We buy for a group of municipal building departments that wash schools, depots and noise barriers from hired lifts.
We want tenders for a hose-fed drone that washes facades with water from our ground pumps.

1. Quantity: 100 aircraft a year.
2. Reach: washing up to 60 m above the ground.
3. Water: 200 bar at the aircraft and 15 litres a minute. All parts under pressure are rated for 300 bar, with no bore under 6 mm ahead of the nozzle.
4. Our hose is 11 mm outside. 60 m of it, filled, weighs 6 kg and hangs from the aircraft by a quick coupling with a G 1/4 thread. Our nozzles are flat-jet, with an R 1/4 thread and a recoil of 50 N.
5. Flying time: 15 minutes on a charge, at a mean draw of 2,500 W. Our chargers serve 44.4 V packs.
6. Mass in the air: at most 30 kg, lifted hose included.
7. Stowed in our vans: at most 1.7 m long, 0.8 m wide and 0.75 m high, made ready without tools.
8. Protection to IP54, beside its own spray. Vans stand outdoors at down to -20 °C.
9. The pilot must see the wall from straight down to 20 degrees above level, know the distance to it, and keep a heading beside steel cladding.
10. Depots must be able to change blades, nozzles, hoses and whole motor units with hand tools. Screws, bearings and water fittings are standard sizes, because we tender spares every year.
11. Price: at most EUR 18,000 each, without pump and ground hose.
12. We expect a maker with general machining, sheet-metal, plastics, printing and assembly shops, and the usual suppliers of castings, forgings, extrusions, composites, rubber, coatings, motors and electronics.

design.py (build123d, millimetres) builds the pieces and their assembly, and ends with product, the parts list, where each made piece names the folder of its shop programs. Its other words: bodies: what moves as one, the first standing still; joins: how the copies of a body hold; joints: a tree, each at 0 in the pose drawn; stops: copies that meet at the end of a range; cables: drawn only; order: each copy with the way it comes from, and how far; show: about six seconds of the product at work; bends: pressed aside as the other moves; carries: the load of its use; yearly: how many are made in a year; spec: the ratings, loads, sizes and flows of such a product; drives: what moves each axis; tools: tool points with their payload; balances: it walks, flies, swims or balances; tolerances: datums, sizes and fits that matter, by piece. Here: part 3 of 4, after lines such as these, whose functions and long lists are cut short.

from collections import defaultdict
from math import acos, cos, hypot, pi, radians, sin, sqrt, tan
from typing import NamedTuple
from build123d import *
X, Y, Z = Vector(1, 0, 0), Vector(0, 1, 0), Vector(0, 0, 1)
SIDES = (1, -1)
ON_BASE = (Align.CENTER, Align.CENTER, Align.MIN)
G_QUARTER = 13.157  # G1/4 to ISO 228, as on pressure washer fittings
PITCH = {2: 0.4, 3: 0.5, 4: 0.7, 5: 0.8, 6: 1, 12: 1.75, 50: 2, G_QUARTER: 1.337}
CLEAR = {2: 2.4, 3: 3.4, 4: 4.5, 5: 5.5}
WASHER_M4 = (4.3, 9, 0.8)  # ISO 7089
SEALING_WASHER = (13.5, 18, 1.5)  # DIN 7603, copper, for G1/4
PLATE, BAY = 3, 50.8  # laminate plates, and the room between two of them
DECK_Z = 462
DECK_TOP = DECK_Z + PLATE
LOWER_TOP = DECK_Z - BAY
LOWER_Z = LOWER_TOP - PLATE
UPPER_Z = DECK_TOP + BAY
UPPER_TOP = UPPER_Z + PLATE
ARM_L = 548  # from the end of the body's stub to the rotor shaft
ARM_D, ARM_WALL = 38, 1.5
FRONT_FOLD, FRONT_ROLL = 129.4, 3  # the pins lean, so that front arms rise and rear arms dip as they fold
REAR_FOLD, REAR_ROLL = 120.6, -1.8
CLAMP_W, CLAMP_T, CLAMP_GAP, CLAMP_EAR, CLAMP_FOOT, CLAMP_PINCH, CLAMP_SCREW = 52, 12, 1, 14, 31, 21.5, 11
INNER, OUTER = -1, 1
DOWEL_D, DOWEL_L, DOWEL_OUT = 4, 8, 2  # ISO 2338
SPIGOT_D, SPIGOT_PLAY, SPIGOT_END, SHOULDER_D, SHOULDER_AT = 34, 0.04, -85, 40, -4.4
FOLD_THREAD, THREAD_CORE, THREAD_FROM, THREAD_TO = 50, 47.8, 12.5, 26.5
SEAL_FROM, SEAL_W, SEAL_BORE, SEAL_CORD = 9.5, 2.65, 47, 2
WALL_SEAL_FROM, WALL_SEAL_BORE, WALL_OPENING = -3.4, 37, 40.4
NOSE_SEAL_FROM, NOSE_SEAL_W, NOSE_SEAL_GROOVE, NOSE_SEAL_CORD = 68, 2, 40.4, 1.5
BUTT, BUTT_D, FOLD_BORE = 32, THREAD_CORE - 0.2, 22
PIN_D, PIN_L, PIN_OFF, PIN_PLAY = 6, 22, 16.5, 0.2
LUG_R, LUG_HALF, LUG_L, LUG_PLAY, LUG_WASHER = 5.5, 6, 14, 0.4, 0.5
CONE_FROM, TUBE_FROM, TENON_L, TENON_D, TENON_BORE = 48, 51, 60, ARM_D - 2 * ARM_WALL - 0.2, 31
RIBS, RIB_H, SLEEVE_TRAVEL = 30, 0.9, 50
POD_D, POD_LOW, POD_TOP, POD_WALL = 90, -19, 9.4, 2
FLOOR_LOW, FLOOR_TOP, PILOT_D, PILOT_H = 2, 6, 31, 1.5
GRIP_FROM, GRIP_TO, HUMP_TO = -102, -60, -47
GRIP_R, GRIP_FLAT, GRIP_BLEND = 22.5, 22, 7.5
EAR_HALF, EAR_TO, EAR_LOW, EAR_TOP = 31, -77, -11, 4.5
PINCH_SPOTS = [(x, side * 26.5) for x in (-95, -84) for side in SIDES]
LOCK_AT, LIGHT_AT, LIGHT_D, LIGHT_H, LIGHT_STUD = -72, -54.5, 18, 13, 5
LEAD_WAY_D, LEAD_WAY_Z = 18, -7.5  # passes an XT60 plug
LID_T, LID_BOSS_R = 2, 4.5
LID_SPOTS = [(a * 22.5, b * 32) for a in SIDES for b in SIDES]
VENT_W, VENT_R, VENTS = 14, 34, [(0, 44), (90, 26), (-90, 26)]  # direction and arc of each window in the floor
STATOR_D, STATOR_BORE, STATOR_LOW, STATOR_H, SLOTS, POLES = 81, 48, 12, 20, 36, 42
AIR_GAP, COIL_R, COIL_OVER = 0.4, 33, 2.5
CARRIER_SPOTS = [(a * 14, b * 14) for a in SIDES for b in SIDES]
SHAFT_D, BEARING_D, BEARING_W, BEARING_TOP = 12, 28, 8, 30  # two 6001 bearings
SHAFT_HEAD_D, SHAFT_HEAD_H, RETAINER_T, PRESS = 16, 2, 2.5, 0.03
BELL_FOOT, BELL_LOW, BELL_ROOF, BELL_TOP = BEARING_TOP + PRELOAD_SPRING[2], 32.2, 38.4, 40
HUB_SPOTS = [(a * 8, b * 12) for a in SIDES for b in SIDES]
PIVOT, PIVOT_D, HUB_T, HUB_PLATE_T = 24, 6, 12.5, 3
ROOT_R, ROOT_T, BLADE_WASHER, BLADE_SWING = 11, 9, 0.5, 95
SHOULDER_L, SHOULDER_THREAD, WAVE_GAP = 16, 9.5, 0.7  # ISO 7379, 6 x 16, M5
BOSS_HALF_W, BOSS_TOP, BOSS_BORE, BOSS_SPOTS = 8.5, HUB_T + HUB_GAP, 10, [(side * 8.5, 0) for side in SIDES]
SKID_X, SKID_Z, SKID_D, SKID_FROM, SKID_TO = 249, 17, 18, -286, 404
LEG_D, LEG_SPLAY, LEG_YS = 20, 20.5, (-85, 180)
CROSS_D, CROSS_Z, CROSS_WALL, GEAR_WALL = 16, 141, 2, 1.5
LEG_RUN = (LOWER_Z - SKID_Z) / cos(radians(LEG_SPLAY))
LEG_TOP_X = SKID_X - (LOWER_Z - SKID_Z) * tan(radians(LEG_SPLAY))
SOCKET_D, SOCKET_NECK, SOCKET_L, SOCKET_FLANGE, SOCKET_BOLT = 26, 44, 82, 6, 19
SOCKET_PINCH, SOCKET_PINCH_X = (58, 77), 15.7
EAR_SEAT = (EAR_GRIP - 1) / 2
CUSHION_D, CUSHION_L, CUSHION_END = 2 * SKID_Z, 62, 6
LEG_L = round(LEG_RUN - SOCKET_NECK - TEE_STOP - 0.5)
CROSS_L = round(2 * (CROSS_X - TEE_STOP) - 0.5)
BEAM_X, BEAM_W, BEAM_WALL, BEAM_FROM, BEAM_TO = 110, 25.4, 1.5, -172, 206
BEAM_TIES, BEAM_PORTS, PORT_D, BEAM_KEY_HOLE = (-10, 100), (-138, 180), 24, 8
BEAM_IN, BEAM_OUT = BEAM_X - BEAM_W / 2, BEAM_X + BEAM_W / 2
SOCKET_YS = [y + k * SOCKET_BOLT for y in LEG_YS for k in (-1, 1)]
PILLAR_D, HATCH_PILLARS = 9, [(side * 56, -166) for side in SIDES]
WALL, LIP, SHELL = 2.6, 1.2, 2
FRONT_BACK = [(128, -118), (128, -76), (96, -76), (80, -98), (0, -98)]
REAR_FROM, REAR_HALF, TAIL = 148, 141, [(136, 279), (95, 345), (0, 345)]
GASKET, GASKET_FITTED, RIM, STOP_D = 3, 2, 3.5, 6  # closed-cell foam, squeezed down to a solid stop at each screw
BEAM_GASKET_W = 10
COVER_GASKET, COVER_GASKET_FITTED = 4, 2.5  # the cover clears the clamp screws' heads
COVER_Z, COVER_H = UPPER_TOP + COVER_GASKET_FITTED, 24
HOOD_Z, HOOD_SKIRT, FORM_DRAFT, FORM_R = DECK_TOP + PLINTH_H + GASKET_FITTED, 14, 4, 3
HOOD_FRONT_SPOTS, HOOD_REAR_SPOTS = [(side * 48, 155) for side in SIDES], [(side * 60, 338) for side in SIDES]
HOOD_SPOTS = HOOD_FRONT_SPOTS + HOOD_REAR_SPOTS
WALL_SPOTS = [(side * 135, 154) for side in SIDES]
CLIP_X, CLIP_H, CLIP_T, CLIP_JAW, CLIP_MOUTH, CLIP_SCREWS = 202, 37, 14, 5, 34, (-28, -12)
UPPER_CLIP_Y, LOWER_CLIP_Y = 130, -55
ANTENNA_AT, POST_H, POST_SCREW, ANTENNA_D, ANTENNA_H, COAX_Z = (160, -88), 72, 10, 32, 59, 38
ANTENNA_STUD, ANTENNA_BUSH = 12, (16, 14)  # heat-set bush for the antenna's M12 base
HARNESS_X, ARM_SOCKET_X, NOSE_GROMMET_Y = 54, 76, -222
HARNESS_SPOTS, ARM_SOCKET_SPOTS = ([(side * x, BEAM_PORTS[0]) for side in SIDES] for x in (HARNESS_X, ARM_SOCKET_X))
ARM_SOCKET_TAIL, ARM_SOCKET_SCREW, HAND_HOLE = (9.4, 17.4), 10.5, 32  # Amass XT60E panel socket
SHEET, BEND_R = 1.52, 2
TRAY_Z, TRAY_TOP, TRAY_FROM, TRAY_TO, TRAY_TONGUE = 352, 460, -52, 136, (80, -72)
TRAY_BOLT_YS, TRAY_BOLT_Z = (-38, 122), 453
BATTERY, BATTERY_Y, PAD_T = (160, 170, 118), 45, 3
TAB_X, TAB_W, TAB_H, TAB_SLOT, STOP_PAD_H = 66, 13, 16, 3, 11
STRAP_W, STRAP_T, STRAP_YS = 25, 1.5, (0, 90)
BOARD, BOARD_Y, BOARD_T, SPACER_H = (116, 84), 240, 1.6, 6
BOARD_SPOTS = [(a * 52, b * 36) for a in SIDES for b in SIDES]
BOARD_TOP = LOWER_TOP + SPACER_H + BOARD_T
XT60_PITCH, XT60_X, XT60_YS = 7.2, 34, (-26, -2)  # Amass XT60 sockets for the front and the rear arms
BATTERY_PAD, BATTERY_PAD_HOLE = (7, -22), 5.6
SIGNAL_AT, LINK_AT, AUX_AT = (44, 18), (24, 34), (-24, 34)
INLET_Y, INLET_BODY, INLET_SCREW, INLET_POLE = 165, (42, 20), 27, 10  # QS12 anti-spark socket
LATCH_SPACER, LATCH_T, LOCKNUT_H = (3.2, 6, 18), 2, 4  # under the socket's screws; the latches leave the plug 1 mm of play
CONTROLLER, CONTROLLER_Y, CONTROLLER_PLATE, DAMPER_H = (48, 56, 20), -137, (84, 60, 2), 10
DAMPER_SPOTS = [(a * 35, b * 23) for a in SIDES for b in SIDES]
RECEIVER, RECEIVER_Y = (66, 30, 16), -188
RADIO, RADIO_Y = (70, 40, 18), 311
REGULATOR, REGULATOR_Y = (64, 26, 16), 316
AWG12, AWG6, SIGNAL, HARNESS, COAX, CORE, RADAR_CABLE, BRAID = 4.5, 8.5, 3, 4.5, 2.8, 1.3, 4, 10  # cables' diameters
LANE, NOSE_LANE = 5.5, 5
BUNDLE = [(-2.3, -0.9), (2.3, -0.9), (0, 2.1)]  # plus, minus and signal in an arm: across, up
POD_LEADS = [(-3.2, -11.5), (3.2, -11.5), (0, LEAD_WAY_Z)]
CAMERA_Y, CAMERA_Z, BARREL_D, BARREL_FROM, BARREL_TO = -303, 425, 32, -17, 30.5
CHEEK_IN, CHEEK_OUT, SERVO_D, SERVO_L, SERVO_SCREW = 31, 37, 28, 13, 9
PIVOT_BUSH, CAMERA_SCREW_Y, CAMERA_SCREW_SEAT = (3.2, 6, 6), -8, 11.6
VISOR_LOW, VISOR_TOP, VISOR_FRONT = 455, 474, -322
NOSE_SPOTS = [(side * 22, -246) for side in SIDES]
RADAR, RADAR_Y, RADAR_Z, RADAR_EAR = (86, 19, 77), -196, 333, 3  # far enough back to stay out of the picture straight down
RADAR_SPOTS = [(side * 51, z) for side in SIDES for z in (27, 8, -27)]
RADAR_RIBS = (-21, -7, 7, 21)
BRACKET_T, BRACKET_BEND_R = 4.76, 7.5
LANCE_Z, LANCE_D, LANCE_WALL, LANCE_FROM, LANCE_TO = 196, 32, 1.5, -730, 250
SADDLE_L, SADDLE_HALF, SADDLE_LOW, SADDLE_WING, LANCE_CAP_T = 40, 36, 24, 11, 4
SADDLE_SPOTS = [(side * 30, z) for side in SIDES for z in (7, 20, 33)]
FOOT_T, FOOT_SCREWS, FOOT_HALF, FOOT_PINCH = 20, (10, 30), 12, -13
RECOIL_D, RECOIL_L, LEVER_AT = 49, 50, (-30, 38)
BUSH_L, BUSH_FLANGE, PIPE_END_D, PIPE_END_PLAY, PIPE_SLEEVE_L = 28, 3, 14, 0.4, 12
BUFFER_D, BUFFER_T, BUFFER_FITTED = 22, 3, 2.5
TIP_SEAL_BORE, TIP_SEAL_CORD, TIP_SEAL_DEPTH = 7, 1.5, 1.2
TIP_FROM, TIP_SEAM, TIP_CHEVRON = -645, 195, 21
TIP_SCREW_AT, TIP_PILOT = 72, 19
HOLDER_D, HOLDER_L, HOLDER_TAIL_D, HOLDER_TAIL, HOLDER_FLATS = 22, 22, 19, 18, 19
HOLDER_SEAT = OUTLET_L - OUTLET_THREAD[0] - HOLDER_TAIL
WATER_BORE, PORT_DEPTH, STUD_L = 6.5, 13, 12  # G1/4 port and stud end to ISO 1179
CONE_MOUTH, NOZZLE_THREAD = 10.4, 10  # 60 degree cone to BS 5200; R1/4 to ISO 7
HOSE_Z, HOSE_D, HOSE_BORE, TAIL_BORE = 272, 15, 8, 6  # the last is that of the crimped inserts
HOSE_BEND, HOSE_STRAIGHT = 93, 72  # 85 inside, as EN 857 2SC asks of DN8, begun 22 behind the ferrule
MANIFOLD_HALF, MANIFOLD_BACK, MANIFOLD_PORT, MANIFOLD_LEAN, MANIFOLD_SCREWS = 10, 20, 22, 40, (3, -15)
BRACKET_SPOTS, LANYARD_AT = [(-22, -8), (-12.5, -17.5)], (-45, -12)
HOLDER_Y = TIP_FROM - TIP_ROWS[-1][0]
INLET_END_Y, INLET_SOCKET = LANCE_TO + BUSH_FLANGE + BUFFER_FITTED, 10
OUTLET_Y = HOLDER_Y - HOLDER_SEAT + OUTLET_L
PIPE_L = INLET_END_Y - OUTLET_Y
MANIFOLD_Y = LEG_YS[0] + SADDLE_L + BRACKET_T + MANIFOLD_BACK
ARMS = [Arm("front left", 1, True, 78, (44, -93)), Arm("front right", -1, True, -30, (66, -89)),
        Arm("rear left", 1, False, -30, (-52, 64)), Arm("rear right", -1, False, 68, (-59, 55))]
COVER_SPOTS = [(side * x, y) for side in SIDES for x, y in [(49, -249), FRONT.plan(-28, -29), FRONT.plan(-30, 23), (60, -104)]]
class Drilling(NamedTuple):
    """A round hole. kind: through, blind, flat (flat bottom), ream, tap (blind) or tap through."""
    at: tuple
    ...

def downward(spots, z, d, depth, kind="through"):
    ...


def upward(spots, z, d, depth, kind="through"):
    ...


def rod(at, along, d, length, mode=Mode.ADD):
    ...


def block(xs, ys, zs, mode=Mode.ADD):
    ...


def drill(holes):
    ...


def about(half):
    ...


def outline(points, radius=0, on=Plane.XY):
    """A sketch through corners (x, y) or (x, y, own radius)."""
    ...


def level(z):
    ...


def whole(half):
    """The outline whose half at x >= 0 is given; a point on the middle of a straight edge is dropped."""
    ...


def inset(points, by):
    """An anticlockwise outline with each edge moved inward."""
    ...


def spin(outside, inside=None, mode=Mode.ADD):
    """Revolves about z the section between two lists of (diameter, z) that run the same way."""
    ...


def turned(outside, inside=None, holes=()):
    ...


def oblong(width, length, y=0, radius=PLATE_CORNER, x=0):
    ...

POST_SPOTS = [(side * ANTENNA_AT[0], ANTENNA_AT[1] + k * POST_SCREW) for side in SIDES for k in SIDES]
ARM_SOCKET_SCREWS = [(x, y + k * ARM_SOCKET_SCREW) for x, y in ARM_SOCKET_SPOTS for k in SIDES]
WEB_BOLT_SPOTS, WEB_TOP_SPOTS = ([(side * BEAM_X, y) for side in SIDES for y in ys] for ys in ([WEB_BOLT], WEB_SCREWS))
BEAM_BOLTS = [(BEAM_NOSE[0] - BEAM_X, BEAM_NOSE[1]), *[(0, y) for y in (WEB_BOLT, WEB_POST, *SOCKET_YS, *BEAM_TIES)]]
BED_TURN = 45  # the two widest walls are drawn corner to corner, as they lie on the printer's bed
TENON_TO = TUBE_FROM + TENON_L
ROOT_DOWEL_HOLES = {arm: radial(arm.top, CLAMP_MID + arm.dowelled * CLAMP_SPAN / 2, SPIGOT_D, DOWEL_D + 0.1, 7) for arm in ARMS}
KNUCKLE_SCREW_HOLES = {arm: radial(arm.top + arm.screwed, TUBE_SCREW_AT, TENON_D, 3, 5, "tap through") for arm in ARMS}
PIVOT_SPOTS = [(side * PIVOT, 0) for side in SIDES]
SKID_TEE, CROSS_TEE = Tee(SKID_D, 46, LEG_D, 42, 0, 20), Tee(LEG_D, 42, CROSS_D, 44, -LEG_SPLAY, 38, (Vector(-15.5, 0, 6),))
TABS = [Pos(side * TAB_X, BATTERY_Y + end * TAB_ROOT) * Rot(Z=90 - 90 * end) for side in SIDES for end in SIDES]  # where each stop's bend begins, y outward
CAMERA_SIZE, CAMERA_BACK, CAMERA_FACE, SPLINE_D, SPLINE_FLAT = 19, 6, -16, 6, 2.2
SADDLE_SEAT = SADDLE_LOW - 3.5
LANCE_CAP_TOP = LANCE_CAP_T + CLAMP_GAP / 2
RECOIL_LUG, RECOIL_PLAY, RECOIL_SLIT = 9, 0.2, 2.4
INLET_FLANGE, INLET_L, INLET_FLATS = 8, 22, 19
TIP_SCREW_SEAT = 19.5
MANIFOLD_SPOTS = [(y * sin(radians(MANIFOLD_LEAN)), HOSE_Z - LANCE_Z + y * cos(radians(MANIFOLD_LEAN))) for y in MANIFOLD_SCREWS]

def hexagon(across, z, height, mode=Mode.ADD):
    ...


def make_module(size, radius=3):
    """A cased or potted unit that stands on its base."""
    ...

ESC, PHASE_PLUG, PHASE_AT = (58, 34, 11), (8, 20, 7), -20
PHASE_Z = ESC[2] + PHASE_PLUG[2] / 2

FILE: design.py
def make_battery():
    width, length, high = BATTERY
    with BuildPart() as part:
        extrude(outline(oblong(width, high, high / 2, 4), on=Plane.XZ), length / 2, both=True)
        block(about(45), (-24, 24), (high - 14, high), Mode.SUBTRACT)
        block(about(45), (-7, 7), (high - 5, high))
    return part.part


def make_strap():
    width, _, high = BATTERY
    inner = [(width / 2, -SHEET - PAD_T, 0.5), (width / 2, high, 4)]
    outer = [(x + STRAP_T, z + k * STRAP_T, r + STRAP_T) for (x, z, r), k in zip(inner, (-1, 1))]
    with BuildPart() as part:
        extrude(outline(whole(outer), on=Plane.XZ), STRAP_W / 2, both=True)
        extrude(outline(whole(inner), on=Plane.XZ), STRAP_W / 2, both=True, mode=Mode.SUBTRACT)
    return part.part


INLET_H, PLUG_H, XT60_H, XT60_PLUG_H = 14, 20, 12, 8
INLET_KEY = [(-18, -7), (18, -7), (18, 7), (-14, 7), (-18, 3)]


def make_battery_socket():
    with BuildPart() as part:
        extrude(outline(oblong(2 * INLET_SCREW + 8, INLET_BODY[1] + 4, radius=4)), 3)
        extrude(outline(oblong(*INLET_BODY), on=level(-PLATE - 1)), INLET_H + PLATE + 1)
        extrude(outline(INLET_KEY, on=level(-PLATE - 1)), 12, mode=Mode.SUBTRACT)
        drill(upward([(side * INLET_SCREW, 0) for side in SIDES], 0, CLEAR[3], 3))
    return part.part


def make_battery_plug():
    with BuildPart() as part:
        extrude(outline(oblong(*INLET_BODY)), -PLUG_H)
        extrude(outline(inset(INLET_KEY, -PRESS / 2)), 11)
    return part.part


XT60_EDGE = whole([(4, -8), (4, 5), (1.5, 8)])


def make_motor_socket():
    with BuildPart() as part:
        extrude(outline(XT60_EDGE), XT60_H)
        extrude(outline(inset(XT60_EDGE, 0.8), on=level(XT60_H)), -7.5, mode=Mode.SUBTRACT)
    return part.part


ARM_SOCKET_H, ARM_SOCKET_FLANGE = 9, 3


def make_arm_socket():
    with BuildPart() as part:
        extrude(outline(oblong(2 * ARM_SOCKET_SCREW + 8, ARM_SOCKET_TAIL[1] + 5, radius=4)), ARM_SOCKET_FLANGE)
        extrude(outline(oblong(*ARM_SOCKET_TAIL)), -PLATE - 2)
        extrude(outline(XT60_EDGE), ARM_SOCKET_H)
        extrude(outline(inset(XT60_EDGE, 0.8), on=level(ARM_SOCKET_H)), -7.5, mode=Mode.SUBTRACT)
        drill(upward([(side * ARM_SOCKET_SCREW, 0) for side in SIDES], 0, CLEAR[3], ARM_SOCKET_FLANGE))
    return part.part


def make_motor_plug():
    with BuildPart() as part:
        extrude(outline(XT60_EDGE), XT60_PLUG_H)
        extrude(outline(inset(XT60_EDGE, 0.8 - PRESS / 2)), -7)
    return part.part


DAMPER_STUD = 8


def make_damper():
    return turned([(3, -DAMPER_STUD), (3, 0), (10, 0), (8, DAMPER_H / 2), (10, DAMPER_H), (3, DAMPER_H), (3, DAMPER_H + DAMPER_STUD)])


def make_antenna():
    return turned([(12, -ANTENNA_STUD), (12, 0), (ANTENNA_D, 0), (ANTENNA_D, 5), (ANTENNA_D - 3, ANTENNA_H, 3)])


def make_light():
    with BuildPart() as part:
        spin([(6, -LIGHT_STUD), (6, 0), (LIGHT_D, 0), (LIGHT_D, LIGHT_H, 5)])
        with Locations((0, 0, 2)), PolarLocations(LIGHT_D / 2 + 0.6, 10):
            Cylinder(1.3, LIGHT_H, align=ON_BASE, mode=Mode.SUBTRACT)
    return part.part


CAMERA_THREADS = [Drilling((side * CAMERA_SIZE / 2, CAMERA_SCREW_Y, 0), X * -side, 2, 3.6) for side in SIDES]


def make_camera():
    with BuildPart() as part:
        block(about(CAMERA_SIZE / 2), (CAMERA_FACE + 3, CAMERA_BACK), about(CAMERA_SIZE / 2))
        rod((0, 0, 0), -Y, 14, 3 - CAMERA_FACE)
        rod((0, CAMERA_FACE - 3, 0), Y, 11, 0.8, Mode.SUBTRACT)
        drill(CAMERA_THREADS)
    return part.part


def make_servo_case():
    return turned([(SERVO_D, 0), (SERVO_D, SERVO_L, 1)], holes=upward([(k * SERVO_SCREW, 0) for k in SIDES], 0, 3, 6) + downward([(0, 0)], SERVO_L, 8.05, 8))


def make_servo_output():
    shoulder = CHEEK_IN + BARREL_FROM
    with BuildPart() as part:
        spin([(8, SERVO_L - 8), (8, shoulder), (SPLINE_D, shoulder), (SPLINE_D, shoulder + 4.5)])
        block((SPLINE_FLAT, 4), about(4), (shoulder, shoulder + 5), Mode.SUBTRACT)
    return part.part


def make_clamping_lever():
    with BuildPart() as part:  # M5 x 25
        spin([(5, -25), (5, 0), (10, 0), (10, 4), (13, 4), (13, 15, 2)])
        extrude(outline([(0, 6), (42, 9, 2), (42, 15, 2), (0, 14)], on=Plane.XZ), 4, both=True)
    return part.part


def make_nozzle():
    with BuildPart() as part:
        spin([(G_QUARTER, -NOZZLE_THREAD), (G_QUARTER, 0), (11, 0), (11, 13, 2)])  # the thread is tapered, and seals with PTFE tape
        hexagon(14, 0, 7)
        spin([(WATER_BORE, -NOZZLE_THREAD), (WATER_BORE, 7), (1.4, 10), (1.4, 13)], mode=Mode.SUBTRACT)
        block(about(6), about(0.8), (11.5, 13), Mode.SUBTRACT)
    return part.part


COUPLING_L = 42


def make_coupling():
    with BuildPart() as part:
        hexagon(19, 0, 9)
        spin([(G_QUARTER, -STUD_L), (G_QUARTER, 0), (18, 0), (18, 16), (24, 17), (24, COUPLING_L, 1)])
        spin([(WATER_BORE, -STUD_L), (WATER_BORE, 22), (12, 22), (12, COUPLING_L)], mode=Mode.SUBTRACT)
    return part.part


HOSE_RISE, HOSE_REACH = HOSE_Z - LANCE_Z, INLET_END_Y - MANIFOLD_Y - MANIFOLD_PORT - SEALING_WASHER[2]
NUT_FROM, HOSE_NOSE = INLET_L - 10, 2


def make_whip_hose():
    """From the manifold, round a wide loop, to the lance's rear. The origin is that of the inlet end."""
    dip, bore = acos(HOSE_RISE / 2 / HOSE_BEND), TAIL_BORE
    down = [(HOSE_STRAIGHT + HOSE_BEND * sin(angle), HOSE_BEND * (cos(angle) - 1)) for angle in (0, dip / 2, dip)]
    middle = HOSE_STRAIGHT + 2 * HOSE_BEND * sin(dip)
    with BuildPart() as part:
        with BuildLine(Plane.YZ) as way:
            Line((INLET_L + 4, 0), down[0])
            ThreePointArc(*down)
            ThreePointArc(down[-1], (middle + HOSE_BEND, HOSE_RISE - HOSE_BEND), (middle, HOSE_RISE))
            Line((middle, HOSE_RISE), (4 - HOSE_REACH, HOSE_RISE))
        with BuildSketch(Plane.XZ.offset(-INLET_L - 4)):
            Circle(HOSE_D / 2)
            Circle(HOSE_BORE / 2, mode=Mode.SUBTRACT)
        sweep(path=way.wire())
        for y, z, d, length in ((INLET_L + 4, 0, 20, 24), (6 - HOSE_REACH, HOSE_RISE, 20, 24), (-HOSE_REACH, HOSE_RISE, G_QUARTER, -STUD_L)):
            with BuildSketch(Plane((0, y, z), z_dir=Y)):
                Circle(d / 2)
                Circle(bore / 2, mode=Mode.SUBTRACT)
            extrude(amount=length)
        for y, z, across, length in ((NUT_FROM, 0, 17, 14), (-HOSE_REACH, HOSE_RISE, 19, 6)):
            with BuildSketch(Plane((0, y, z), z_dir=Y)):
                RegularPolygon(across / 2, 6, major_radius=False)
                Circle(bore / 2, mode=Mode.SUBTRACT)
            extrude(amount=length)
        rod((0, NUT_FROM, 0), Y, G_QUARTER, INLET_L - NUT_FROM + 1, Mode.SUBTRACT)
        flare = tan(radians(30))
        nose = [(bore / 2, INLET_L - HOSE_NOSE), (CONE_MOUTH / 2 - HOSE_NOSE * flare, INLET_L - HOSE_NOSE), (CONE_MOUTH / 2 + flare, INLET_L + 1), (bore / 2, INLET_L + 1)]
        revolve(outline(nose), Axis.Y)
    return part.part


def make_radar():
    width, depth, high = RADAR
    with BuildPart() as part:
        add(make_module((width, high, depth), 6))
        extrude(outline(oblong(112, high - 12, radius=5)), RADAR_EAR)
        for x in RADAR_RIBS:
            block((x - 3, x + 3), (high / 2 - 1, high / 2 + 1.5), (0, depth - 6))
        drill(upward(RADAR_SPOTS, 0, CLEAR[3], RADAR_EAR))
    return part.part


# ================================================================ places, in the order of assembly
places, bodies, joins, order = defaultdict(list), defaultdict(list), [], []
joints, stops, drives, bends = [], [], [], []


def fit(piece, *spots, way=None, travel=30, body="frame", steps=order, **how):
    """Places copies of a piece in one step of the assembly, and gives their names. They come in along their own z, unless a way is given."""
    names = [f"{piece}-{len(places[piece]) + k + 1}" for k in range(len(spots))]
    places[piece] += spots
    bodies[body] += names
    steps.append({"put": names, "from": way or Plane(spots[0]).z_dir, "travel": travel, **how})
    return names


def fit_group(name, steps, way, travel, into=order, **how):
    into += [{"group": name, "steps": steps}, {"put": ["@" + name], "from": way, "travel": travel, **how}]


def as_one(steps):
    """The last two steps are the parts of one bought unit."""
    last = steps.pop()
    steps[-1]["put"] = steps[-1]["put"] + last["put"]


def join(names, others, how):
    joins.extend([name, others[k % len(others)], how] for k, name in enumerate(names))


def facing(point, way):
    return Plane(point, z_dir=way).location


def above(spots, z, frame=Location()):
    return [frame * Pos(x, y, z) for x, y in spots]


def below(spots, z, frame=Location()):
    return [frame * Pos(x, y, z) * Rot(X=180) for x, y in spots]


CLAMP_NAMES = {INNER: "Clamp", OUTER: "Outer clamp"}


def clamp_bases(arms):
    return {arm: [fit(f"{name} base", arm.clamp(which), way=Z, travel=60)[0] for which, name in CLAMP_NAMES.items()] for arm in arms}


def folding_arm(arm, bases):
    """Builds an arm without its drive unit, slides it through the wall onto its clamp bases and screws the caps down. Gives root, knuckle and tube."""
    fold, moving = arm.fold, f"{arm.name} arm"
    ways, up, steps, sleeve_steps = Plane(fold), Plane(arm.axis).z_dir, [], []
    root = fit("Fold root", fold, steps=steps)
    fit("Fold O-ring", fold * Pos(0, 0, (SEAL_FROM + THREAD_FROM) / 2), steps=steps)
    fit("Wall O-ring", fold * Pos(0, 0, WALL_SEAL_FROM + SEAL_W / 2), way=-ways.z_dir, travel=100, steps=steps)
    knuckle = fit("Fold knuckle", fold, body=moving, steps=steps)
    fit("Hinge washer", *[fold * facing((PIN_OFF, k * LUG_HALF, BUTT), Y * k) for k in SIDES], way=ways.x_dir, steps=steps)
    join(fit("Hinge pin", fold * facing((PIN_OFF, -PIN_L / 2, BUTT), Y), steps=steps), root, "press")
    arm_tube = fit("Arm tube", arm.axis * Plane((TUBE_FROM, 0, 0), x_dir=Y, z_dir=X).location, travel=TENON_L + 10, body=moving, steps=steps)
    join(arm_tube, knuckle, "glue")
    hole = KNUCKLE_SCREW_HOLES[arm]
    fit("Button screw M3x6", fold * facing(hole.at, -hole.along) * Pos(0, 0, (ARM_D - TENON_D) / 2), body=moving, steps=steps)
    fit("Lock sleeve", fold, body=f"{arm.name} sleeve", steps=sleeve_steps)
    fit("Sleeve O-ring", fold * Pos(0, 0, NOSE_SEAL_FROM + NOSE_SEAL_W / 2), body=f"{arm.name} sleeve", steps=sleeve_steps)
    fit_group(f"{arm.name} sleeve", sleeve_steps, ways.z_dir, ARM_L, steps)
    fit_group(moving, steps, ways.z_dir, 100)
    for which, name in CLAMP_NAMES.items():
        if which == arm.dowelled:
            cap_steps, hole = [], ROOT_DOWEL_HOLES[arm]
            cap = fit(f"{name} cap", arm.clamp(which), steps=cap_steps)
            join(fit("Root dowel", fold * facing(hole.at, -hole.along) * Pos(0, 0, -DOWEL_OUT), steps=cap_steps), cap, "press")
            fit_group(cap[0].lower(), cap_steps, up, 40)
        else:
            cap = fit(f"{name} cap", arm.clamp(which), way=up, travel=40)
        fit("Cap screw M4x25", *[arm.clamp(which) * facing((side * CLAMP_PINCH, CLAMP_EAR, 0), Y) for side in SIDES], travel=45)
        join(cap, root, "clamp")
    join(bases, root, "clamp")
    return root, knuckle, arm_tube


def with_inserts(piece, place, spots, top):
    steps = []
    shell = fit(piece, place, steps=steps)
    join(fit("Insert M3", *above(spots, top), steps=steps), shell, "press")  # melted in with a hot tip, like every insert
    fit_group(piece.lower(), steps, Z, 80)
    return shell


def clamp_spots(arms):
    return [spot for arm in arms for spot in arm.clamp_spots]


OFF_BED = Rot(Z=-BED_TURN)

# Rear bay
lower_plate = fit("Lower plate", Pos(0, 0, LOWER_Z))
bases = clamp_bases(ARMS[2:])
fit("Button screw M4x10", *below(clamp_spots(ARMS[2:]), LOWER_Z))
inlet = fit("Battery socket", Pos(0, INLET_Y, LOWER_TOP))
join(inlet, lower_plate, "glue")
inlet_spots = [(side * INLET_SCREW, INLET_Y) for side in SIDES]
fit("Cap screw M3x35", *above(inlet_spots, LOWER_TOP + 3), travel=45)  # threaded to the head for the socket's nuts, and long enough to carry the plug's latches
fit("Locknut M3", *below(inlet_spots, LOWER_Z))
on_board, board_steps = Pos(0, BOARD_Y, 0), []
motor_spots = [(arm.side * XT60_X, XT60_YS[not arm.front]) for arm in ARMS]

fit("Cap screw M3x16", *below(BOARD_SPOTS, LOWER_Z, on_board))
fit("Board spacer", *above(BOARD_SPOTS, LOWER_TOP, on_board))
board = fit("Power board", Pos(0, BOARD_Y, BOARD_TOP - BOARD_T), steps=board_steps)
motor_sockets = fit("Motor socket", *above(motor_spots, BOARD_TOP, on_board), steps=board_steps)
join(motor_sockets, board, "solder")
fit_group("power board", board_steps, Z, 60)
fit("Locknut M3", *above(BOARD_SPOTS, BOARD_TOP, on_board))
join(fit("Regulator", Pos(0, REGULATOR_Y, LOWER_TOP)), lower_plate, "glue")  # on a foam tape that peels off, like the other cased units
beams = {}
for side in SIDES:
    beam_steps, beam_z = [], DECK_Z - BAY / 2
    beam = beams[side] = fit("Side beam", Pos(side * BEAM_X, 0, beam_z) * Rot(Y=90 - side * 90), steps=beam_steps)
    # The harness is drawn through the empty beam, plugs and all, before its grommets, caps and crush tubes go in
    # Grommets and blanking plugs are rubber, squeezed through their holes
    ports = [Plane((side * (BEAM_IN + BEAM_WALL), y, beam_z), x_dir=Z, z_dir=X * -side).location for y in BEAM_PORTS]
    join(fit("Beam grommet", *ports, steps=beam_steps), beam, "snap")
    for y, end in ((BEAM_FROM, -1), (BEAM_TO, 1)):
        join(fit("Beam cap", Pos(side * BEAM_X, y, beam_z) * Rot(X=90 * end), way=Y * end, steps=beam_steps), beam, "glue")
    join(fit("Crush tube", *above([(side * (BEAM_X + x), y) for x, y in BEAM_BOLTS], LOWER_TOP), travel=60, steps=beam_steps), beam, "glue")
    for x, way in ((BEAM_IN, -side), (BEAM_OUT, side)):
        join(fit("Beam gasket", Plane((side * x, REAR_FROM + BEAM_GASKET_W / 2, beam_z), x_dir=Y, z_dir=X * way).location, steps=beam_steps), beam, "glue")
    fit_group(beam[0].lower(), beam_steps, Z, 70)
rear_wall = with_inserts("Rear wall", Pos(0, 0, LOWER_TOP) * OFF_BED, HOOD_REAR_SPOTS, DECK_Z)
fit("Tapping screw", *below(WALL_SPOTS, LOWER_Z))
bulkhead = with_inserts("Bulkhead", Pos(0, 0, LOWER_TOP), HOOD_FRONT_SPOTS, DECK_Z)
folds = {arm: folding_arm(arm, bases[arm]) for arm in ARMS[2:]}

# Deck and front bay
deck = fit("Deck plate", Pos(0, 0, DECK_Z))
for bed in (lower_plate, deck):
    join(rear_wall + bulkhead, bed, "glue")
join(fit("Deck grommet", *above(HARNESS_SPOTS, DECK_Z)) + fit("Nose grommet", Pos(0, NOSE_GROMMET_Y, DECK_Z)), deck, "snap")
on_arm_sockets = [place * Rot(Z=90 * side) for side, place in zip(SIDES, above(ARM_SOCKET_SPOTS, DECK_TOP))]
arm_sockets = fit("Arm socket", *on_arm_sockets)
join(arm_sockets, deck, "glue")
fit("Cap screw M3x12", *above(ARM_SOCKET_SCREWS, DECK_TOP + ARM_SOCKET_FLANGE))
fit("Locknut M3", *below(ARM_SOCKET_SCREWS, DECK_Z))
fit("Button screw M4x10", *above(clamp_spots(ARMS[2:]), DECK_TOP))
tie_spots = [(side * BEAM_X, y) for side in SIDES for y in BEAM_TIES]
fit("Cap screw M4x65", *above(tie_spots, DECK_TOP), travel=70)
fit("Locknut M4", *below(tie_spots, LOWER_Z))
bases |= clamp_bases(ARMS[:2])
fit("Button screw M4x10", *below([spot for arm in ARMS[:2] for spot in arm.clamp_spots[:3]], DECK_Z))
beam_noses = [arm.clamp_spots[3] for arm in ARMS[:2]]
fit("Washer M4", *below(beam_noses, LOWER_TOP))
fit("Cap screw M4x60", *below(beam_noses, LOWER_TOP - WASHER_M4[2]), travel=70)
fit("Shear web", *[Plane((side * BEAM_X, 0, DECK_TOP), x_dir=Y, z_dir=X).location for side in SIDES], way=Z)
fit("Washer M4", *below(WEB_BOLT_SPOTS, LOWER_TOP))
fit("Cap screw M4x65", *below(WEB_BOLT_SPOTS, LOWER_TOP - WASHER_M4[2]), travel=70)
fit("Pillar", *above(HATCH_PILLARS, DECK_TOP))
fit("Button screw M4x10", *below(HATCH_PILLARS, DECK_Z))
LEG_TOPS = {(side, y): Pos(side * LEG_TOP_X, y, LOWER_Z) * Rot(Z=90 - side * 90) * Rot(Y=-LEG_SPLAY) for y in LEG_YS for side in SIDES}
sockets = fit("Leg socket", *LEG_TOPS.values(), way=-Z)
fit("Cap screw M4x70", *below([(side * BEAM_X, y) for side in SIDES for y in SOCKET_YS], LOWER_Z - SOCKET_FLANGE), travel=80)
fit("Locknut M4", *above([(side * BEAM_X, y) for side in SIDES for y in SOCKET_YS[1:]], DECK_TOP))
on_controller = Pos(0, CONTROLLER_Y, 0)
fit("Damper", *above(DAMPER_SPOTS, DECK_TOP, on_controller))
fit("Locknut M3", *below(DAMPER_SPOTS, DECK_Z, on_controller))
CONTROLLER_Z = DECK_TOP + DAMPER_H + CONTROLLER_PLATE[2]
controller_plate = fit("Controller plate", Pos(0, CONTROLLER_Y, DECK_TOP + DAMPER_H))
fit("Locknut M3", *above(DAMPER_SPOTS, CONTROLLER_Z, on_controller))
join(fit("Flight controller", Pos(0, CONTROLLER_Y, CONTROLLER_Z)), controller_plate, "glue")
join(fit("RTK receiver", Pos(0, RECEIVER_Y, DECK_TOP)) + fit("Radio", Pos(0, RADIO_Y, DECK_TOP)), deck, "glue")

# Camera and radar
on_camera, camera_steps, visor_steps, radar_steps = Pos(0, CAMERA_Y, CAMERA_Z), [], [], []
on_servo = on_camera * Plane((-CHEEK_IN, 0, 0), x_dir=Z, z_dir=X).location
barrel = fit("Camera barrel", on_camera, body="camera", steps=camera_steps)
on_pivot = on_camera * facing((BARREL_TO, 0, 0), X)
join(fit("Insert M3", on_pivot, body="camera", steps=camera_steps), barrel, "press")
fit("Camera", on_camera, way=-Y, body="camera", steps=camera_steps)
for side in SIDES:
    fit("Cap screw M2x5", on_camera * facing((side * CAMERA_SCREW_SEAT, CAMERA_SCREW_Y, 0), X * side), body="camera", steps=camera_steps)
servo = fit("Tilt servo case", on_servo, way=-X, steps=camera_steps) + fit("Tilt servo output", on_servo, body="camera", steps=camera_steps)
as_one(camera_steps)
fit("Camera visor", on_camera, steps=visor_steps)
fit_group("camera", camera_steps, -Z, 50, visor_steps)
fit("Button screw M3x10", *[on_camera * facing((-CHEEK_OUT, 0, k * SERVO_SCREW), -X) for k in SIDES], steps=visor_steps)
fit("Pivot bush", on_pivot, body="camera", steps=visor_steps)
fit("Button screw M3x10", on_pivot * Pos(0, 0, PIVOT_BUSH[2]), body="camera", steps=visor_steps)
fit_group("visor", visor_steps, -Z, 40)
fit("Cap screw M4x22", *above(NOSE_SPOTS, DECK_TOP))
on_radar = Pos(0, RADAR_Y, RADAR_Z)
fit("Radar bracket", on_radar, steps=radar_steps)
fit("Radar", on_radar * Rot(X=90), steps=radar_steps)
fit("Cap screw M3x14", *above(RADAR_SPOTS, RADAR_EAR, on_radar * Rot(X=90)), steps=radar_steps)
fit("Locknut M3", *below(RADAR_SPOTS, -BRACKET_T, on_radar * Rot(X=90)), steps=radar_steps)
fit_group("radar", radar_steps, -Z, 60)
fit("Locknut M4", *below(NOSE_SPOTS, VISOR_LOW - BRACKET_T))
joints.append({"name": "camera tilt", "type": "hinge", "on": "frame", "moves": "camera", "at": on_camera.position, "axis": X, "range": [-25, 90]})
drives.append({"joint": "camera tilt", "by": servo, "rated": 0.1, "peak": 0.25, "speed": 120})

front_wall = with_inserts("Front wall", Pos(0, 0, DECK_TOP) * OFF_BED, COVER_SPOTS, UPPER_Z)
for side in SIDES:
    join(fit("Coax grommet", facing((side * (FRONT_BACK[0][0] - WALL), ANTENNA_AT[1], DECK_TOP + COAX_Z), X * side)), front_wall, "snap")
folds |= {arm: folding_arm(arm, bases[arm]) for arm in ARMS[:2]}
join(deck + fit("Upper plate", Pos(0, 0, UPPER_Z)), front_wall, "glue")
fit("Button screw M4x10", *above(clamp_spots(ARMS[:2]) + WEB_TOP_SPOTS + HATCH_PILLARS, UPPER_TOP))

# Clips and antennas
clips = {}
for arm in ARMS:
    y, floor, other, up = (UPPER_CLIP_Y, DECK_TOP, DECK_Z, Z) if arm.front else (LOWER_CLIP_Y, DECK_Z, DECK_TOP, -Z)
    outward = X * arm.side
    clips[arm] = fit("Arm clip", Plane(Vector(arm.side * CLIP_X, y, floor) + up * CLIP_H, x_dir=outward, z_dir=outward.cross(up)).location, way=up)
    fit("Tapping screw", *[facing((arm.side * (CLIP_X + x), y, other), -up) for x in CLIP_SCREWS])
antenna_spots = [(side * ANTENNA_AT[0], ANTENNA_AT[1]) for side in SIDES]
posts = fit("Antenna post", *[place * Rot(Z=90 - side * 90) for side, place in zip(SIDES, above(antenna_spots, DECK_TOP))])
fit("Tapping screw", *below(POST_SPOTS, DECK_Z))
join(fit("Antenna bush", *above(antenna_spots, DECK_TOP + POST_H - ANTENNA_BUSH[1])), posts, "press")
fit("Antenna", *above(antenna_spots, DECK_TOP + POST_H))

# Tray and landing gear
tray = fit("Battery tray", Pos(0, 0, TRAY_Z), way=-Z, travel=70)
join(fit("Battery pad", Pos(0, BATTERY_Y, TRAY_Z + SHEET), travel=200), tray, "glue")
for tab in TABS:
    join(fit("Stop pad", tab * Pos(0, BEND_R, TRAY_Z + TAB_H - STOP_PAD_H / 2) * Rot(X=90)), tray, "glue")
for side in SIDES:
    fit("Cap screw M4x10", *[facing((side * (BEAM_IN + BEAM_WALL), y, TRAY_BOLT_Z), X * side) for y in TRAY_BOLT_YS], travel=40)
    fit("Locknut M4", *[facing((side * (BEAM_IN - SHEET), y, TRAY_BOLT_Z), X * -side) for y in TRAY_BOLT_YS])
    spare_z = DECK_Z + LOWER_TOP - TRAY_BOLT_Z
    plugs = fit("Blanking plug", *[facing((side * BEAM_OUT, y, z), X * side) for y in TRAY_BOLT_YS for z in (TRAY_BOLT_Z, spare_z)])
    join(plugs, beams[side], "snap")


def pinch(frame, ears):
    """A screw and a locknut through each pair of ears."""
    grip = Y * EAR_SEAT
    fit("Cap screw M3x16", *[frame * facing(ear - grip, -Y) for ear in ears], travel=40)
    fit("Locknut M3", *[frame * facing(ear + grip, Y) for ear in ears], travel=8)


CROSS_RUN = (LOWER_Z - CROSS_Z) / cos(radians(LEG_SPLAY))
cross_tees = {key: top * Pos(0, 0, -CROSS_RUN) * Rot(Z=180) for key, top in LEG_TOPS.items()}
skid_tees = {key: top * Plane((0, 0, -LEG_RUN), x_dir=Z, z_dir=Y).location for key, top in LEG_TOPS.items()}
legs = {}


def shells(y, way):
    """The halves of two cross tees that face one way."""
    return [fit("Cross tee nut half" if Plane(place).y_dir.dot(way) > 0 else "Cross tee screw half", place, way=way)[0] for place in (cross_tees[side, y] for side in SIDES)]


for y in LEG_YS:
    for side in SIDES:
        legs[side, y], = fit("Leg", LEG_TOPS[side, y] * Pos(0, 0, -SOCKET_NECK - LEG_L), way=-Plane(LEG_TOPS[side, y]).z_dir, travel=60)
    tees, brace_steps = shells(y, Y), []
    cross = fit("Cross tube", facing((-CROSS_L / 2, y, CROSS_Z), X), steps=brace_steps)
    on_foot = Plane((0, y, CROSS_Z), x_dir=Y, z_dir=X).location
    join(fit("Lance foot", on_foot, travel=CROSS_L / 2 + FOOT_T, steps=brace_steps), cross, "clamp")
    fit("Cap screw M4x30", on_foot * facing((FOOT_HALF, FOOT_PINCH, 0), X), travel=35, steps=brace_steps)
    fit("Locknut M4", on_foot * facing((-FOOT_HALF, FOOT_PINCH, 0), -X), steps=brace_steps)
    fit_group(cross[0].lower(), brace_steps, -Y, 40)
    tees += shells(y, -Y)
    join(tees, cross, "clamp")
    join(tees, [legs[side, y] for side in SIDES], "clamp")
join(sockets, list(legs.values()), "clamp")
for side in SIDES:
    skid_steps = []
    skid = fit("Skid", facing((side * SKID_X, SKID_FROM, SKID_Z), Y), steps=skid_steps)
    tees = [fit("Skid tee", skid_tees[side, y], way=way, travel=260, steps=skid_steps)[0] for y, way in zip(LEG_YS, (-Y, Y))]
    for y, way in ((SKID_FROM - CUSHION_END, -Y), (SKID_TO + CUSHION_END, Y)):
        join(fit("Skid cushion", facing((side * SKID_X, y, SKID_Z), -way), way=way, travel=70, steps=skid_steps), skid, "press")
    fit_group(skid[0].lower(), skid_steps, -Plane(LEG_TOPS[side, LEG_YS[0]]).z_dir, 40)
    join(tees, skid, "clamp")
    join(tees, [legs[side, y] for y in LEG_YS], "clamp")
for key, top in LEG_TOPS.items():
    fit("Cap screw M3x12", *[top * facing((SOCKET_PINCH_X, -EAR_SEAT, -z), -Y) for z in SOCKET_PINCH], travel=40)
    pinch(cross_tees[key], CROSS_TEE.ears)
    pinch(skid_tees[key], SKID_TEE.ears)


# Arms
def drive_unit(arm, pod, steps):
    """Builds a motor into its mount, and gives the mount's name."""
    fixed, turning = dict(body=f"{arm.name} arm", steps=steps), dict(body=f"{arm.name} rotor", steps=steps)
    up = Plane(pod).z_dir
    carrier = fit("Stator carrier", pod, **fixed)
    for z, way in ((FLOOR_TOP, -up), (BEARING_TOP - BEARING_W, up)):
        join(fit("Bearing outer ring", pod * Pos(0, 0, z), way=way, **fixed), carrier, "press")  # with retaining compound, as the seat opens when warm
        fit("Bearing inner ring", pod * Pos(0, 0, z), **turning)
        as_one(steps)
    stator = fit("Motor stator", pod * Pos(0, 0, STATOR_LOW), **fixed)
    join(stator, carrier, "glue")
    bell_steps, bell = [], pod * Rot(Z=arm.hub_angle)
    in_bell = dict(turning, steps=bell_steps)
    cap, shaft, ring = fit("Bell cap", bell, **in_bell), fit("Motor shaft", bell, travel=40, **in_bell), fit("Rotor ring", bell, way=-up, **in_bell)
    magnets = fit("Motor magnets", bell * Pos(0, 0, STATOR_LOW), way=-up, **in_bell)
    join(shaft + ring, cap, "press")  # the ring with retaining compound
    join(magnets, ring, "glue")  # the bell is then balanced as one
    fit("Preload spring", bell * Pos(0, 0, BEARING_TOP), way=-up, **in_bell)
    fit_group(f"{arm.name} bell", bell_steps, up, 40, steps)
    fit("Shaft retainer", bell * Pos(0, 0, FLOOR_TOP - RETAINER_T), way=-up, **turning)
    fit("Button screw M5x10", *below([(0, 0)], FLOOR_TOP - RETAINER_T, bell), **turning)  # with threadlocker, like every screw in a metal thread
    mount = fit("Motor mount", pod, way=-up, **fixed)
    fit("Cap screw M4x12", *below(CARRIER_SPOTS, FLOOR_LOW, pod), **fixed)
    join(fit("Vent edging", pod, way=-up, **fixed), mount, "glue")
    fit("Navigation light", *below([(LIGHT_AT, 0)], -GRIP_FLAT, pod), **fixed)
    lid_steps, on_lid = [], pod * Pos(0, 0, POD_LOW)
    in_lid = dict(fixed, steps=lid_steps)
    lid, controller = fit("Pod lid", on_lid, **in_lid), fit("Speed controller", on_lid, **in_lid)
    join(controller, lid, "glue")  # heat-conducting potting compound
    join(fit("Phase plug", on_lid * Plane((PHASE_AT, 0, PHASE_Z), x_dir=Y, z_dir=X).location, **in_lid), controller, "press")  # held by its sprung contacts
    fit_group(f"{arm.name} lid", lid_steps, -up, 22, steps)
    fit("Button screw M3x8", *below(LID_SPOTS, POD_LOW - LID_T, pod), **fixed)
    join(fit("Lead bush", pod * Plane((GRIP_TO, 0, LEAD_WAY_Z), x_dir=-Z, z_dir=-X).location, travel=60, **fixed), mount, "press")
    joints.append({"name": f"{arm.name} rotor", "type": "hinge", "on": fixed["body"], "moves": turning["body"], "at": pod.position, "axis": up * -arm.turn})
    drives.append({"joint": f"{arm.name} rotor", "by": stator + magnets, "rated": 2.5, "peak": 5.7, "speed": 24000})  # 0.095 N m an ampere
    return mount


def propeller(arm, pod):
    rotor, hub_at = f"{arm.name} rotor", pod * Rot(Z=arm.hub_angle) * Pos(0, 0, BELL_TOP)
    hub = fit("Propeller hub", hub_at, body=rotor)
    fit("Cap screw M3x18", *above(HUB_SPOTS, HUB_T, hub_at), body=rotor)
    washers = fit("Blade washer", *above(PIVOT_SPOTS, HUB_T, hub_at), body=rotor)
    for k, folded in enumerate(arm.blades):
        name, pivot = f"{arm.name} blade {k + 1}", hub_at * Rot(Z=180 * k) * Pos(PIVOT, 0, HUB_T + BLADE_WASHER + ROOT_T / 2)
        blade = fit("Clockwise blade" if arm.turn > 0 else "Anticlockwise blade", pivot * Rot(Z=folded), body=name)
        swing = [-BLADE_SWING - folded, BLADE_SWING - folded]
        joints.append({"name": name, "type": "hinge", "on": rotor, "moves": name, "at": pivot.position, "axis": Plane(pod).z_dir, "range": swing,
                       "holds_by": [washers[k], *blade], "after": {f"{arm.name} blade {2 - k}": -arm.blades[1 - k]}})
        stops.extend({"joint": name, "at": end, "between": blade + hub} for end in swing)
    fit("Blade washer", *above(PIVOT_SPOTS, HUB_T + BLADE_WASHER + ROOT_T, hub_at), body=rotor)
    fit("Wave washer", *above(PIVOT_SPOTS, BOSS_TOP - WAVE_GAP, hub_at), body=rotor)
    fit("Hub plate", hub_at * Pos(0, 0, BOSS_TOP), body=rotor)
    fit("Blade bolt", *above(PIVOT_SPOTS, BOSS_TOP + HUB_PLATE_T, hub_at), body=rotor)
    fit("Button screw M3x10", *above(BOSS_SPOTS, BOSS_TOP + HUB_PLATE_T, hub_at), body=rotor)


UNSCREWED, STOWED_BLADE = 360 * SLEEVE_TRAVEL / PITCH[FOLD_THREAD], 80


def spread(arms):
    return {f"{arm.name} blade {k + 1}": -folded for arm in arms for k, folded in enumerate(arm.blades)}


def stowed(arms, turns=0):
    """Sleeves drawn back; front blades laid along their arms, rear blades pointing away from theirs."""
    pose = {}
    for arm in arms:
        hub, aside = (90, 0) if arm.front else (-90 - 20 * arm.side, 14 * arm.side)
        pose |= {f"{arm.name} lock": UNSCREWED, f"{arm.name} rotor": (arm.turn * (arm.hub_angle - hub)) % 360 + 360 * turns,
                 f"{arm.name} blade 1": aside + STOWED_BLADE - arm.blades[0], f"{arm.name} blade 2": aside - STOWED_BLADE - arm.blades[1]}
    return pose


def folded_in(arms):
    return {f"{arm.name} fold": FRONT_FOLD if arm.front else REAR_FOLD for arm in arms}


for arm in ARMS:
    fold, pod, moving = arm.fold, arm.axis * Pos(ARM_L, 0, 0), f"{arm.name} arm"
    ways, pod_steps, (root, knuckle, arm_tube) = Plane(fold), [], folds[arm]
    mount = drive_unit(arm, pod, pod_steps)
    fit_group(f"{arm.name} drive unit", pod_steps, ways.z_dir, 60)
    join(mount + fit("Mount cap", pod, body=moving), arm_tube, "clamp")
    fit("Button screw M3x6", pod * Pos(LOCK_AT, 0, GRIP_FLAT), body=moving)
    fit("Cap screw M3x10", *above(PINCH_SPOTS, EAR_TOP - 0.5, pod), body=moving)
    propeller(arm, pod)
    (name, angle), = folded_in([arm]).items()
    pair = [other for other in ARMS if other.side == arm.side]
    # The sleeve holds the arm open by clamping the knuckle on the root; folded, its clip holds it
    # The sleeve leaves the root's thread after seven turns, and is slid the rest of the way
    joints += [{"name": name, "type": "hinge", "on": "frame", "moves": moving, "at": (fold * Pos(PIN_OFF, 0, BUTT)).position, "axis": ways.y_dir, "range": [0, angle],
                "after": stowed(pair) | folded_in(pair[:pair.index(arm)]), "holds_by": knuckle + root},
               {"name": f"{arm.name} lock", "type": "screw", "on": moving, "moves": f"{arm.name} sleeve", "at": fold.position, "axis": ways.z_dir,
                "pitch": PITCH[FOLD_THREAD], "range": [0, UNSCREWED], "comes_out": True}]
    stops += [{"joint": name, "at": 0, "between": knuckle + root}, {"joint": name, "at": angle, "between": arm_tube + clips[arm]}]
    bends.append(clips[arm] + arm_tube)
plugs = fit("Motor plug", *above(motor_spots, BOARD_TOP + XT60_H, on_board), *[place * Pos(0, 0, ARM_SOCKET_H) for place in on_arm_sockets], travel=60)
join(plugs, motor_sockets + arm_sockets, "press")  # held by its sprung contacts, and pulled by hand


# Lance
def forward(y, z=LANCE_Z):
    """z toward the nozzle, y up."""
    return Pos(0, y, z) * Rot(X=90)


def backward(y, z=LANCE_Z):
    return forward(y, z) * Rot(Y=180)


saddle_places = [forward(y + SADDLE_L) for y in LEG_YS]
saddles = fit("Lance saddle", *saddle_places, way=Z)
fit("Cap screw M4x12", *above([(0, y + step) for y in LEG_YS for step in FOOT_SCREWS], LANCE_Z - SADDLE_SEAT))
pipe_steps, holder_steps, lance_steps, feed_steps = [], [], [], []
pipe = fit("Pressure pipe", forward(INLET_END_Y), steps=pipe_steps)
join(fit("Pipe sleeve", forward(LANCE_FROM + PIPE_SLEEVE_L - 2), travel=200, steps=pipe_steps), pipe, "glue")
join(fit("Inlet end", backward(INLET_END_Y), steps=pipe_steps), pipe, "weld")
join(fit("Outlet end", forward(OUTLET_Y), steps=pipe_steps), pipe, "weld")
fit("Buffer washer", backward(INLET_END_Y - (BUFFER_T + BUFFER_FITTED) / 2), way=-Y, travel=PIPE_L + 30, steps=pipe_steps)  # takes up the length of tube and tip
lance = fit("Lance tube", forward(LANCE_TO), steps=lance_steps)
for place in (backward(LANCE_TO), forward(LANCE_FROM)):
    fit("Centring bush", place, travel=40, steps=lance_steps)
fit_group("pipe", pipe_steps, Y, PIPE_L + 30, lance_steps)
on_collar = forward(LEG_YS[0])
join(fit("Recoil collar", on_collar, travel=700, steps=lance_steps), lance, "clamp")
fit("Clamping lever", on_collar * Plane((RECOIL_LUG, *LEVER_AT), x_dir=(0, -1, 2), z_dir=X).location, steps=lance_steps)
fit("Locknut M5", on_collar * facing((-RECOIL_LUG, *LEVER_AT), -X), steps=lance_steps)
fit("Tip sleeve", forward(TIP_FROM), travel=260, steps=lance_steps)
fit("Tapping screw", forward(TIP_FROM) * facing((0, -TIP_SCREW_SEAT, TIP_SCREW_AT), -Y), steps=lance_steps)
fit("Tip taper", forward(TIP_FROM), travel=80, steps=lance_steps)
holder = fit("Nozzle holder", forward(HOLDER_Y), steps=holder_steps)
fit("Tip O-ring", forward(HOLDER_Y - HOLDER_SEAT - TIP_SEAL_DEPTH / 2), way=Y, steps=holder_steps)
fit_group("nozzle holder", holder_steps, -Y, 30, lance_steps)
nozzle = fit("Nozzle", forward(HOLDER_Y - HOLDER_L), steps=lance_steps)
join(fit("Nozzle guard", forward(HOLDER_Y), travel=40, steps=lance_steps), holder, "glue")
fit_group("lance", lance_steps, -Y, 400, path=[[0, 0, 1], [0, -400, 0]])
join(saddles + fit("Lance cap", *saddle_places, way=Z, travel=20, path=[[0, 0, 20], [80, 0, 0], [0, 500, 0]]), lance, "clamp")
fit("Cap screw M4x12", *[place * facing((x, LANCE_CAP_TOP, z), Y) for place in saddle_places for x, z in SADDLE_SPOTS], path=[[0, 0, 30], [0, 500, 0]])
on_bracket, on_manifold = forward(LEG_YS[0] + SADDLE_L + BRACKET_T), forward(MANIFOLD_Y, HOSE_Z) * Rot(Z=-MANIFOLD_LEAN)
fit("Manifold bracket", on_bracket, steps=feed_steps)
fit("Manifold", on_manifold, way=Y, steps=feed_steps)
fit("Cap screw M4x12", *above(MANIFOLD_SPOTS, BRACKET_T, on_bracket), steps=feed_steps)
fit("Sealing washer", on_manifold * facing((0, -MANIFOLD_PORT, 0), -Y), steps=feed_steps)
on_coupling = on_manifold * facing((0, -MANIFOLD_PORT - SEALING_WASHER[2], 0), -Y)
coupling = fit("Hose coupling", on_coupling, steps=feed_steps)
fit_group("water feed", feed_steps, Y, 30, path=[[0, 30, 0], [-50, 0, -15], [-250, 0, 0]])
fit("Cap screw M4x12", *below(BRACKET_SPOTS, 0, on_bracket))
fit("Sealing washer", on_manifold * facing((0, 0, -MANIFOLD_PORT), -Z))
fit("Whip hose", Pos(0, INLET_END_Y, LANCE_Z), way=Y)  # it is screwed into the manifold straight, and then bent round to the lance

# Covers and battery
fit("Cover gasket", Pos(0, 0, (UPPER_TOP + COVER_Z - COVER_GASKET) / 2))
fit("Cover spacer", *above(COVER_SPOTS, UPPER_TOP))
fit("Front cover", Pos(0, 0, COVER_Z))
fit("Button screw M3x12", *above(COVER_SPOTS, COVER_Z + SHELL))
join(fit("Hood plinth", Pos(0, 0, DECK_TOP), travel=140), deck, "glue")
fit("Hood gasket", Pos(0, 0, HOOD_Z - GASKET), travel=130)
fit("Hood", Pos(0, 0, HOOD_Z), travel=130)
fit("Cap screw M3x25", *above(HOOD_SPOTS, HOOD_Z + SHELL), travel=50)
battery = fit("Battery", Pos(0, BATTERY_Y, TRAY_Z + SHEET + PAD_T), travel=200)
straps = fit("Battery strap", *above([(0, y) for y in STRAP_YS], TRAY_Z + SHEET + PAD_T), in_place="threaded")
join(straps, battery, "tie")  # closed by hook and loop, and opened by hand
join(straps, tray, "tie")
join(fit("Battery plug", Pos(0, INLET_Y, LOWER_Z - 1), way=-Z), inlet, "press")  # held by its sprung contacts, and pulled by hand once its latches are turned
latch_z = LOWER_Z - LOCKNUT_H - LATCH_SPACER[2]
fit("Latch spacer", *below(inlet_spots, LOWER_Z - LOCKNUT_H))
fit("Plug latch", *[place * Rot(Z=90 - 90 * side) for side, place in zip(SIDES, below(inlet_spots, latch_z))])
fit("Locknut M3", *below(inlet_spots, latch_z - LATCH_T))


# ================================================================ wiring
RED, BLACK, GREY = "#b3201a rubber", "black rubber", "#55585c rubber"
THREE_CORES = (RED, BLACK, GREY)  # plus, minus and signal


def on(body, points, frame=Location()):
    return [(body, (frame * Pos(point)).position) for point in points]


def lead(d, finish, route):
    """A cable along straight runs, bent at each corner to a radius of three diameters."""
    ways = [(b - a).normalized() for (_, a), (_, b) in zip(route, route[1:])]
    through = [[*route[0], ways[0]]]
    for (body, corner), before, after in zip(route[1:], ways, ways[1:]):
        reach = 3.1 * d * tan(radians(before.get_angle(after)) / 2)
        through += [[body, corner - before * reach, before], [body, corner + after * reach, after]] if reach > 0.5 else [[body, corner, before]]
    return {"d": d, "finish": finish, "through": [*through, [*route[-1], ways[-1]]]}


def through_beam(side, lane, rise, top):
    """From the rear bay along a side beam, and up to the deck so far from the middle."""
    z, x = DECK_Z - BAY / 2 + lane * LANE, side * (BEAM_X + 6.3)
    front, rear = BEAM_PORTS
    return on("frame", [(side * 80, rear, z), (x, rear, z), (x, front, z), (side * rise, front, z), (side * rise, front, top)])


def over_fold(arm, y, z):
    return on("frame", [(SPIGOT_END, y, z), (0, y, z)], arm.axis) + on(f"{arm.name} arm", [(2 * BUTT, y, z), (TENON_TO, y, z)], arm.axis)


def through_arm(arm, core):
    """From the fold root to the speed controller, with slack for the fold lying in waves in the tube."""
    (y, z), (across, low) = BUNDLE[core], POD_LEADS[core]
    waves = [(135 + 27 * k, y + 11 * (-1) ** k, z) for k in range(11)]
    into_pod = [(ARM_L + GRIP_TO - 14, across, low), (ARM_L + HUMP_TO, across, low), (ARM_L - ESC[0] / 2, across, min(low, POD_LOW + ESC[2] - 2))]
    return over_fold(arm, y, z) + on(f"{arm.name} arm", [*waves, (430, y, z), *into_pod], arm.axis)


cables = []
PLUG_TOP, CONTROLLER_SIDE, HEADER_TOP = BOARD_TOP + XT60_H + XT60_PLUG_H, CONTROLLER[0] / 2, BOARD_TOP
ARM_PLUG_TOP = DECK_TOP + ARM_SOCKET_H + XT60_PLUG_H
for arm, (x, y) in zip(ARMS, motor_spots):
    side, pod, y = arm.side, arm.axis * Pos(ARM_L, 0, 0), BOARD_Y + y
    for core, finish, pole in ((0, RED, -1), (1, BLACK, 1)):
        pin = y + pole * XT60_PITCH / 2
        start = on("frame", [(x, pin, PLUG_TOP), (x, pin, PLUG_TOP + 17), (x + side * 22, pin - (18 if arm.front else 8), PLUG_TOP + 17)])
        if arm.front:
            rise = ARM_SOCKET_X - pole * XT60_PITCH / 2
            cables.append(lead(AWG12, finish, start + through_beam(side, 1 - core, rise, DECK_Z - 2)))
            start = on("frame", [(side * rise, BEAM_PORTS[0], ARM_PLUG_TOP + z) for z in (0, 25 + 3 * pole)])
        cables.append(lead(AWG12, finish, start + through_arm(arm, core)))
    if arm.front:
        start = [(side * x, CONTROLLER_Y - 10, CONTROLLER_Z + 16) for x in (CONTROLLER_SIDE, 85)]
    else:
        start = [(side * SIGNAL_AT[0], BOARD_Y + SIGNAL_AT[1], z) for z in (HEADER_TOP, PLUG_TOP + 3)] + [(side * 80, 228, PLUG_TOP + 8)]
    cables.append(lead(SIGNAL, GREY, on("frame", start) + through_arm(arm, 2)))
    cables.append(lead(BRAID, "black fabric", over_fold(arm, 0, 0)))
    for across, finish in ((-LANE, RED), (0, BLACK), (LANE, "#1f4fa8 rubber")):
        phase = [(PHASE_AT + PHASE_PLUG[0], across, POD_LOW + PHASE_Z), (VENT_R, across, POD_LOW + PHASE_Z), (VENT_R, across, STATOR_LOW - COIL_OVER)]
        cables.append(lead(AWG12, finish, on(f"{arm.name} arm", phase, pod)))
    for across, finish in ((-0.5, RED), (0.5, BLACK)):
        cables.append(lead(0.9, finish, on(f"{arm.name} arm", [(LIGHT_AT, across, LIGHT_STUD - GRIP_FLAT), (LIGHT_AT, across, -13), (-ESC[0] / 2, across, -13)], pod)))
for side, finish in ((1, RED), (-1, BLACK)):
    x, pad, top = side * INLET_POLE, (side * BATTERY_PAD[0], BOARD_Y + BATTERY_PAD[1]), LOWER_TOP + INLET_H + 27
    out, high, low = side * (INLET_POLE + 54), TRAY_Z + 40, TRAY_Z - 14
    cables.append(lead(AWG6, finish, on("frame", [(out, BATTERY_Y + BATTERY[1] / 2, high), (out, INLET_Y, high), (out, INLET_Y, low), (x, INLET_Y, low), (x, INLET_Y, LOWER_Z - 1 - PLUG_H)])))
    cables.append(lead(AWG6, finish, on("frame", [(x, INLET_Y, LOWER_TOP + INLET_H), (x, INLET_Y, top), (*pad, top), (*pad, BOARD_TOP)])))
    x, y, z = side * ANTENNA_AT[0], ANTENNA_AT[1], DECK_TOP + COAX_Z
    cables.append(lead(COAX, BLACK, on("frame", [(x, y, DECK_TOP + POST_H - ANTENNA_STUD), (x, y, z), (side * 102, y, z), (side * 80, -112, z + 4), (side * 46, -122, z + 4),
                                                 (side * 24, RECEIVER_Y, z + 4), (side * 24, RECEIVER_Y, DECK_TOP + RECEIVER[2])])))
link, aux, port_z = (LINK_AT[0], BOARD_Y + LINK_AT[1]), (AUX_AT[0], BOARD_Y + AUX_AT[1]), CONTROLLER_Z + 12
regulator_top, controller_front, radio_front = LOWER_TOP + REGULATOR[2], CONTROLLER_Y - CONTROLLER[1] / 2, RADIO_Y - RADIO[1] / 2
to_controller = {side: through_beam(side, -1, HARNESS_X, port_z) + on("frame", [(side * CONTROLLER_SIDE, BEAM_PORTS[0], port_z)]) for side in SIDES}
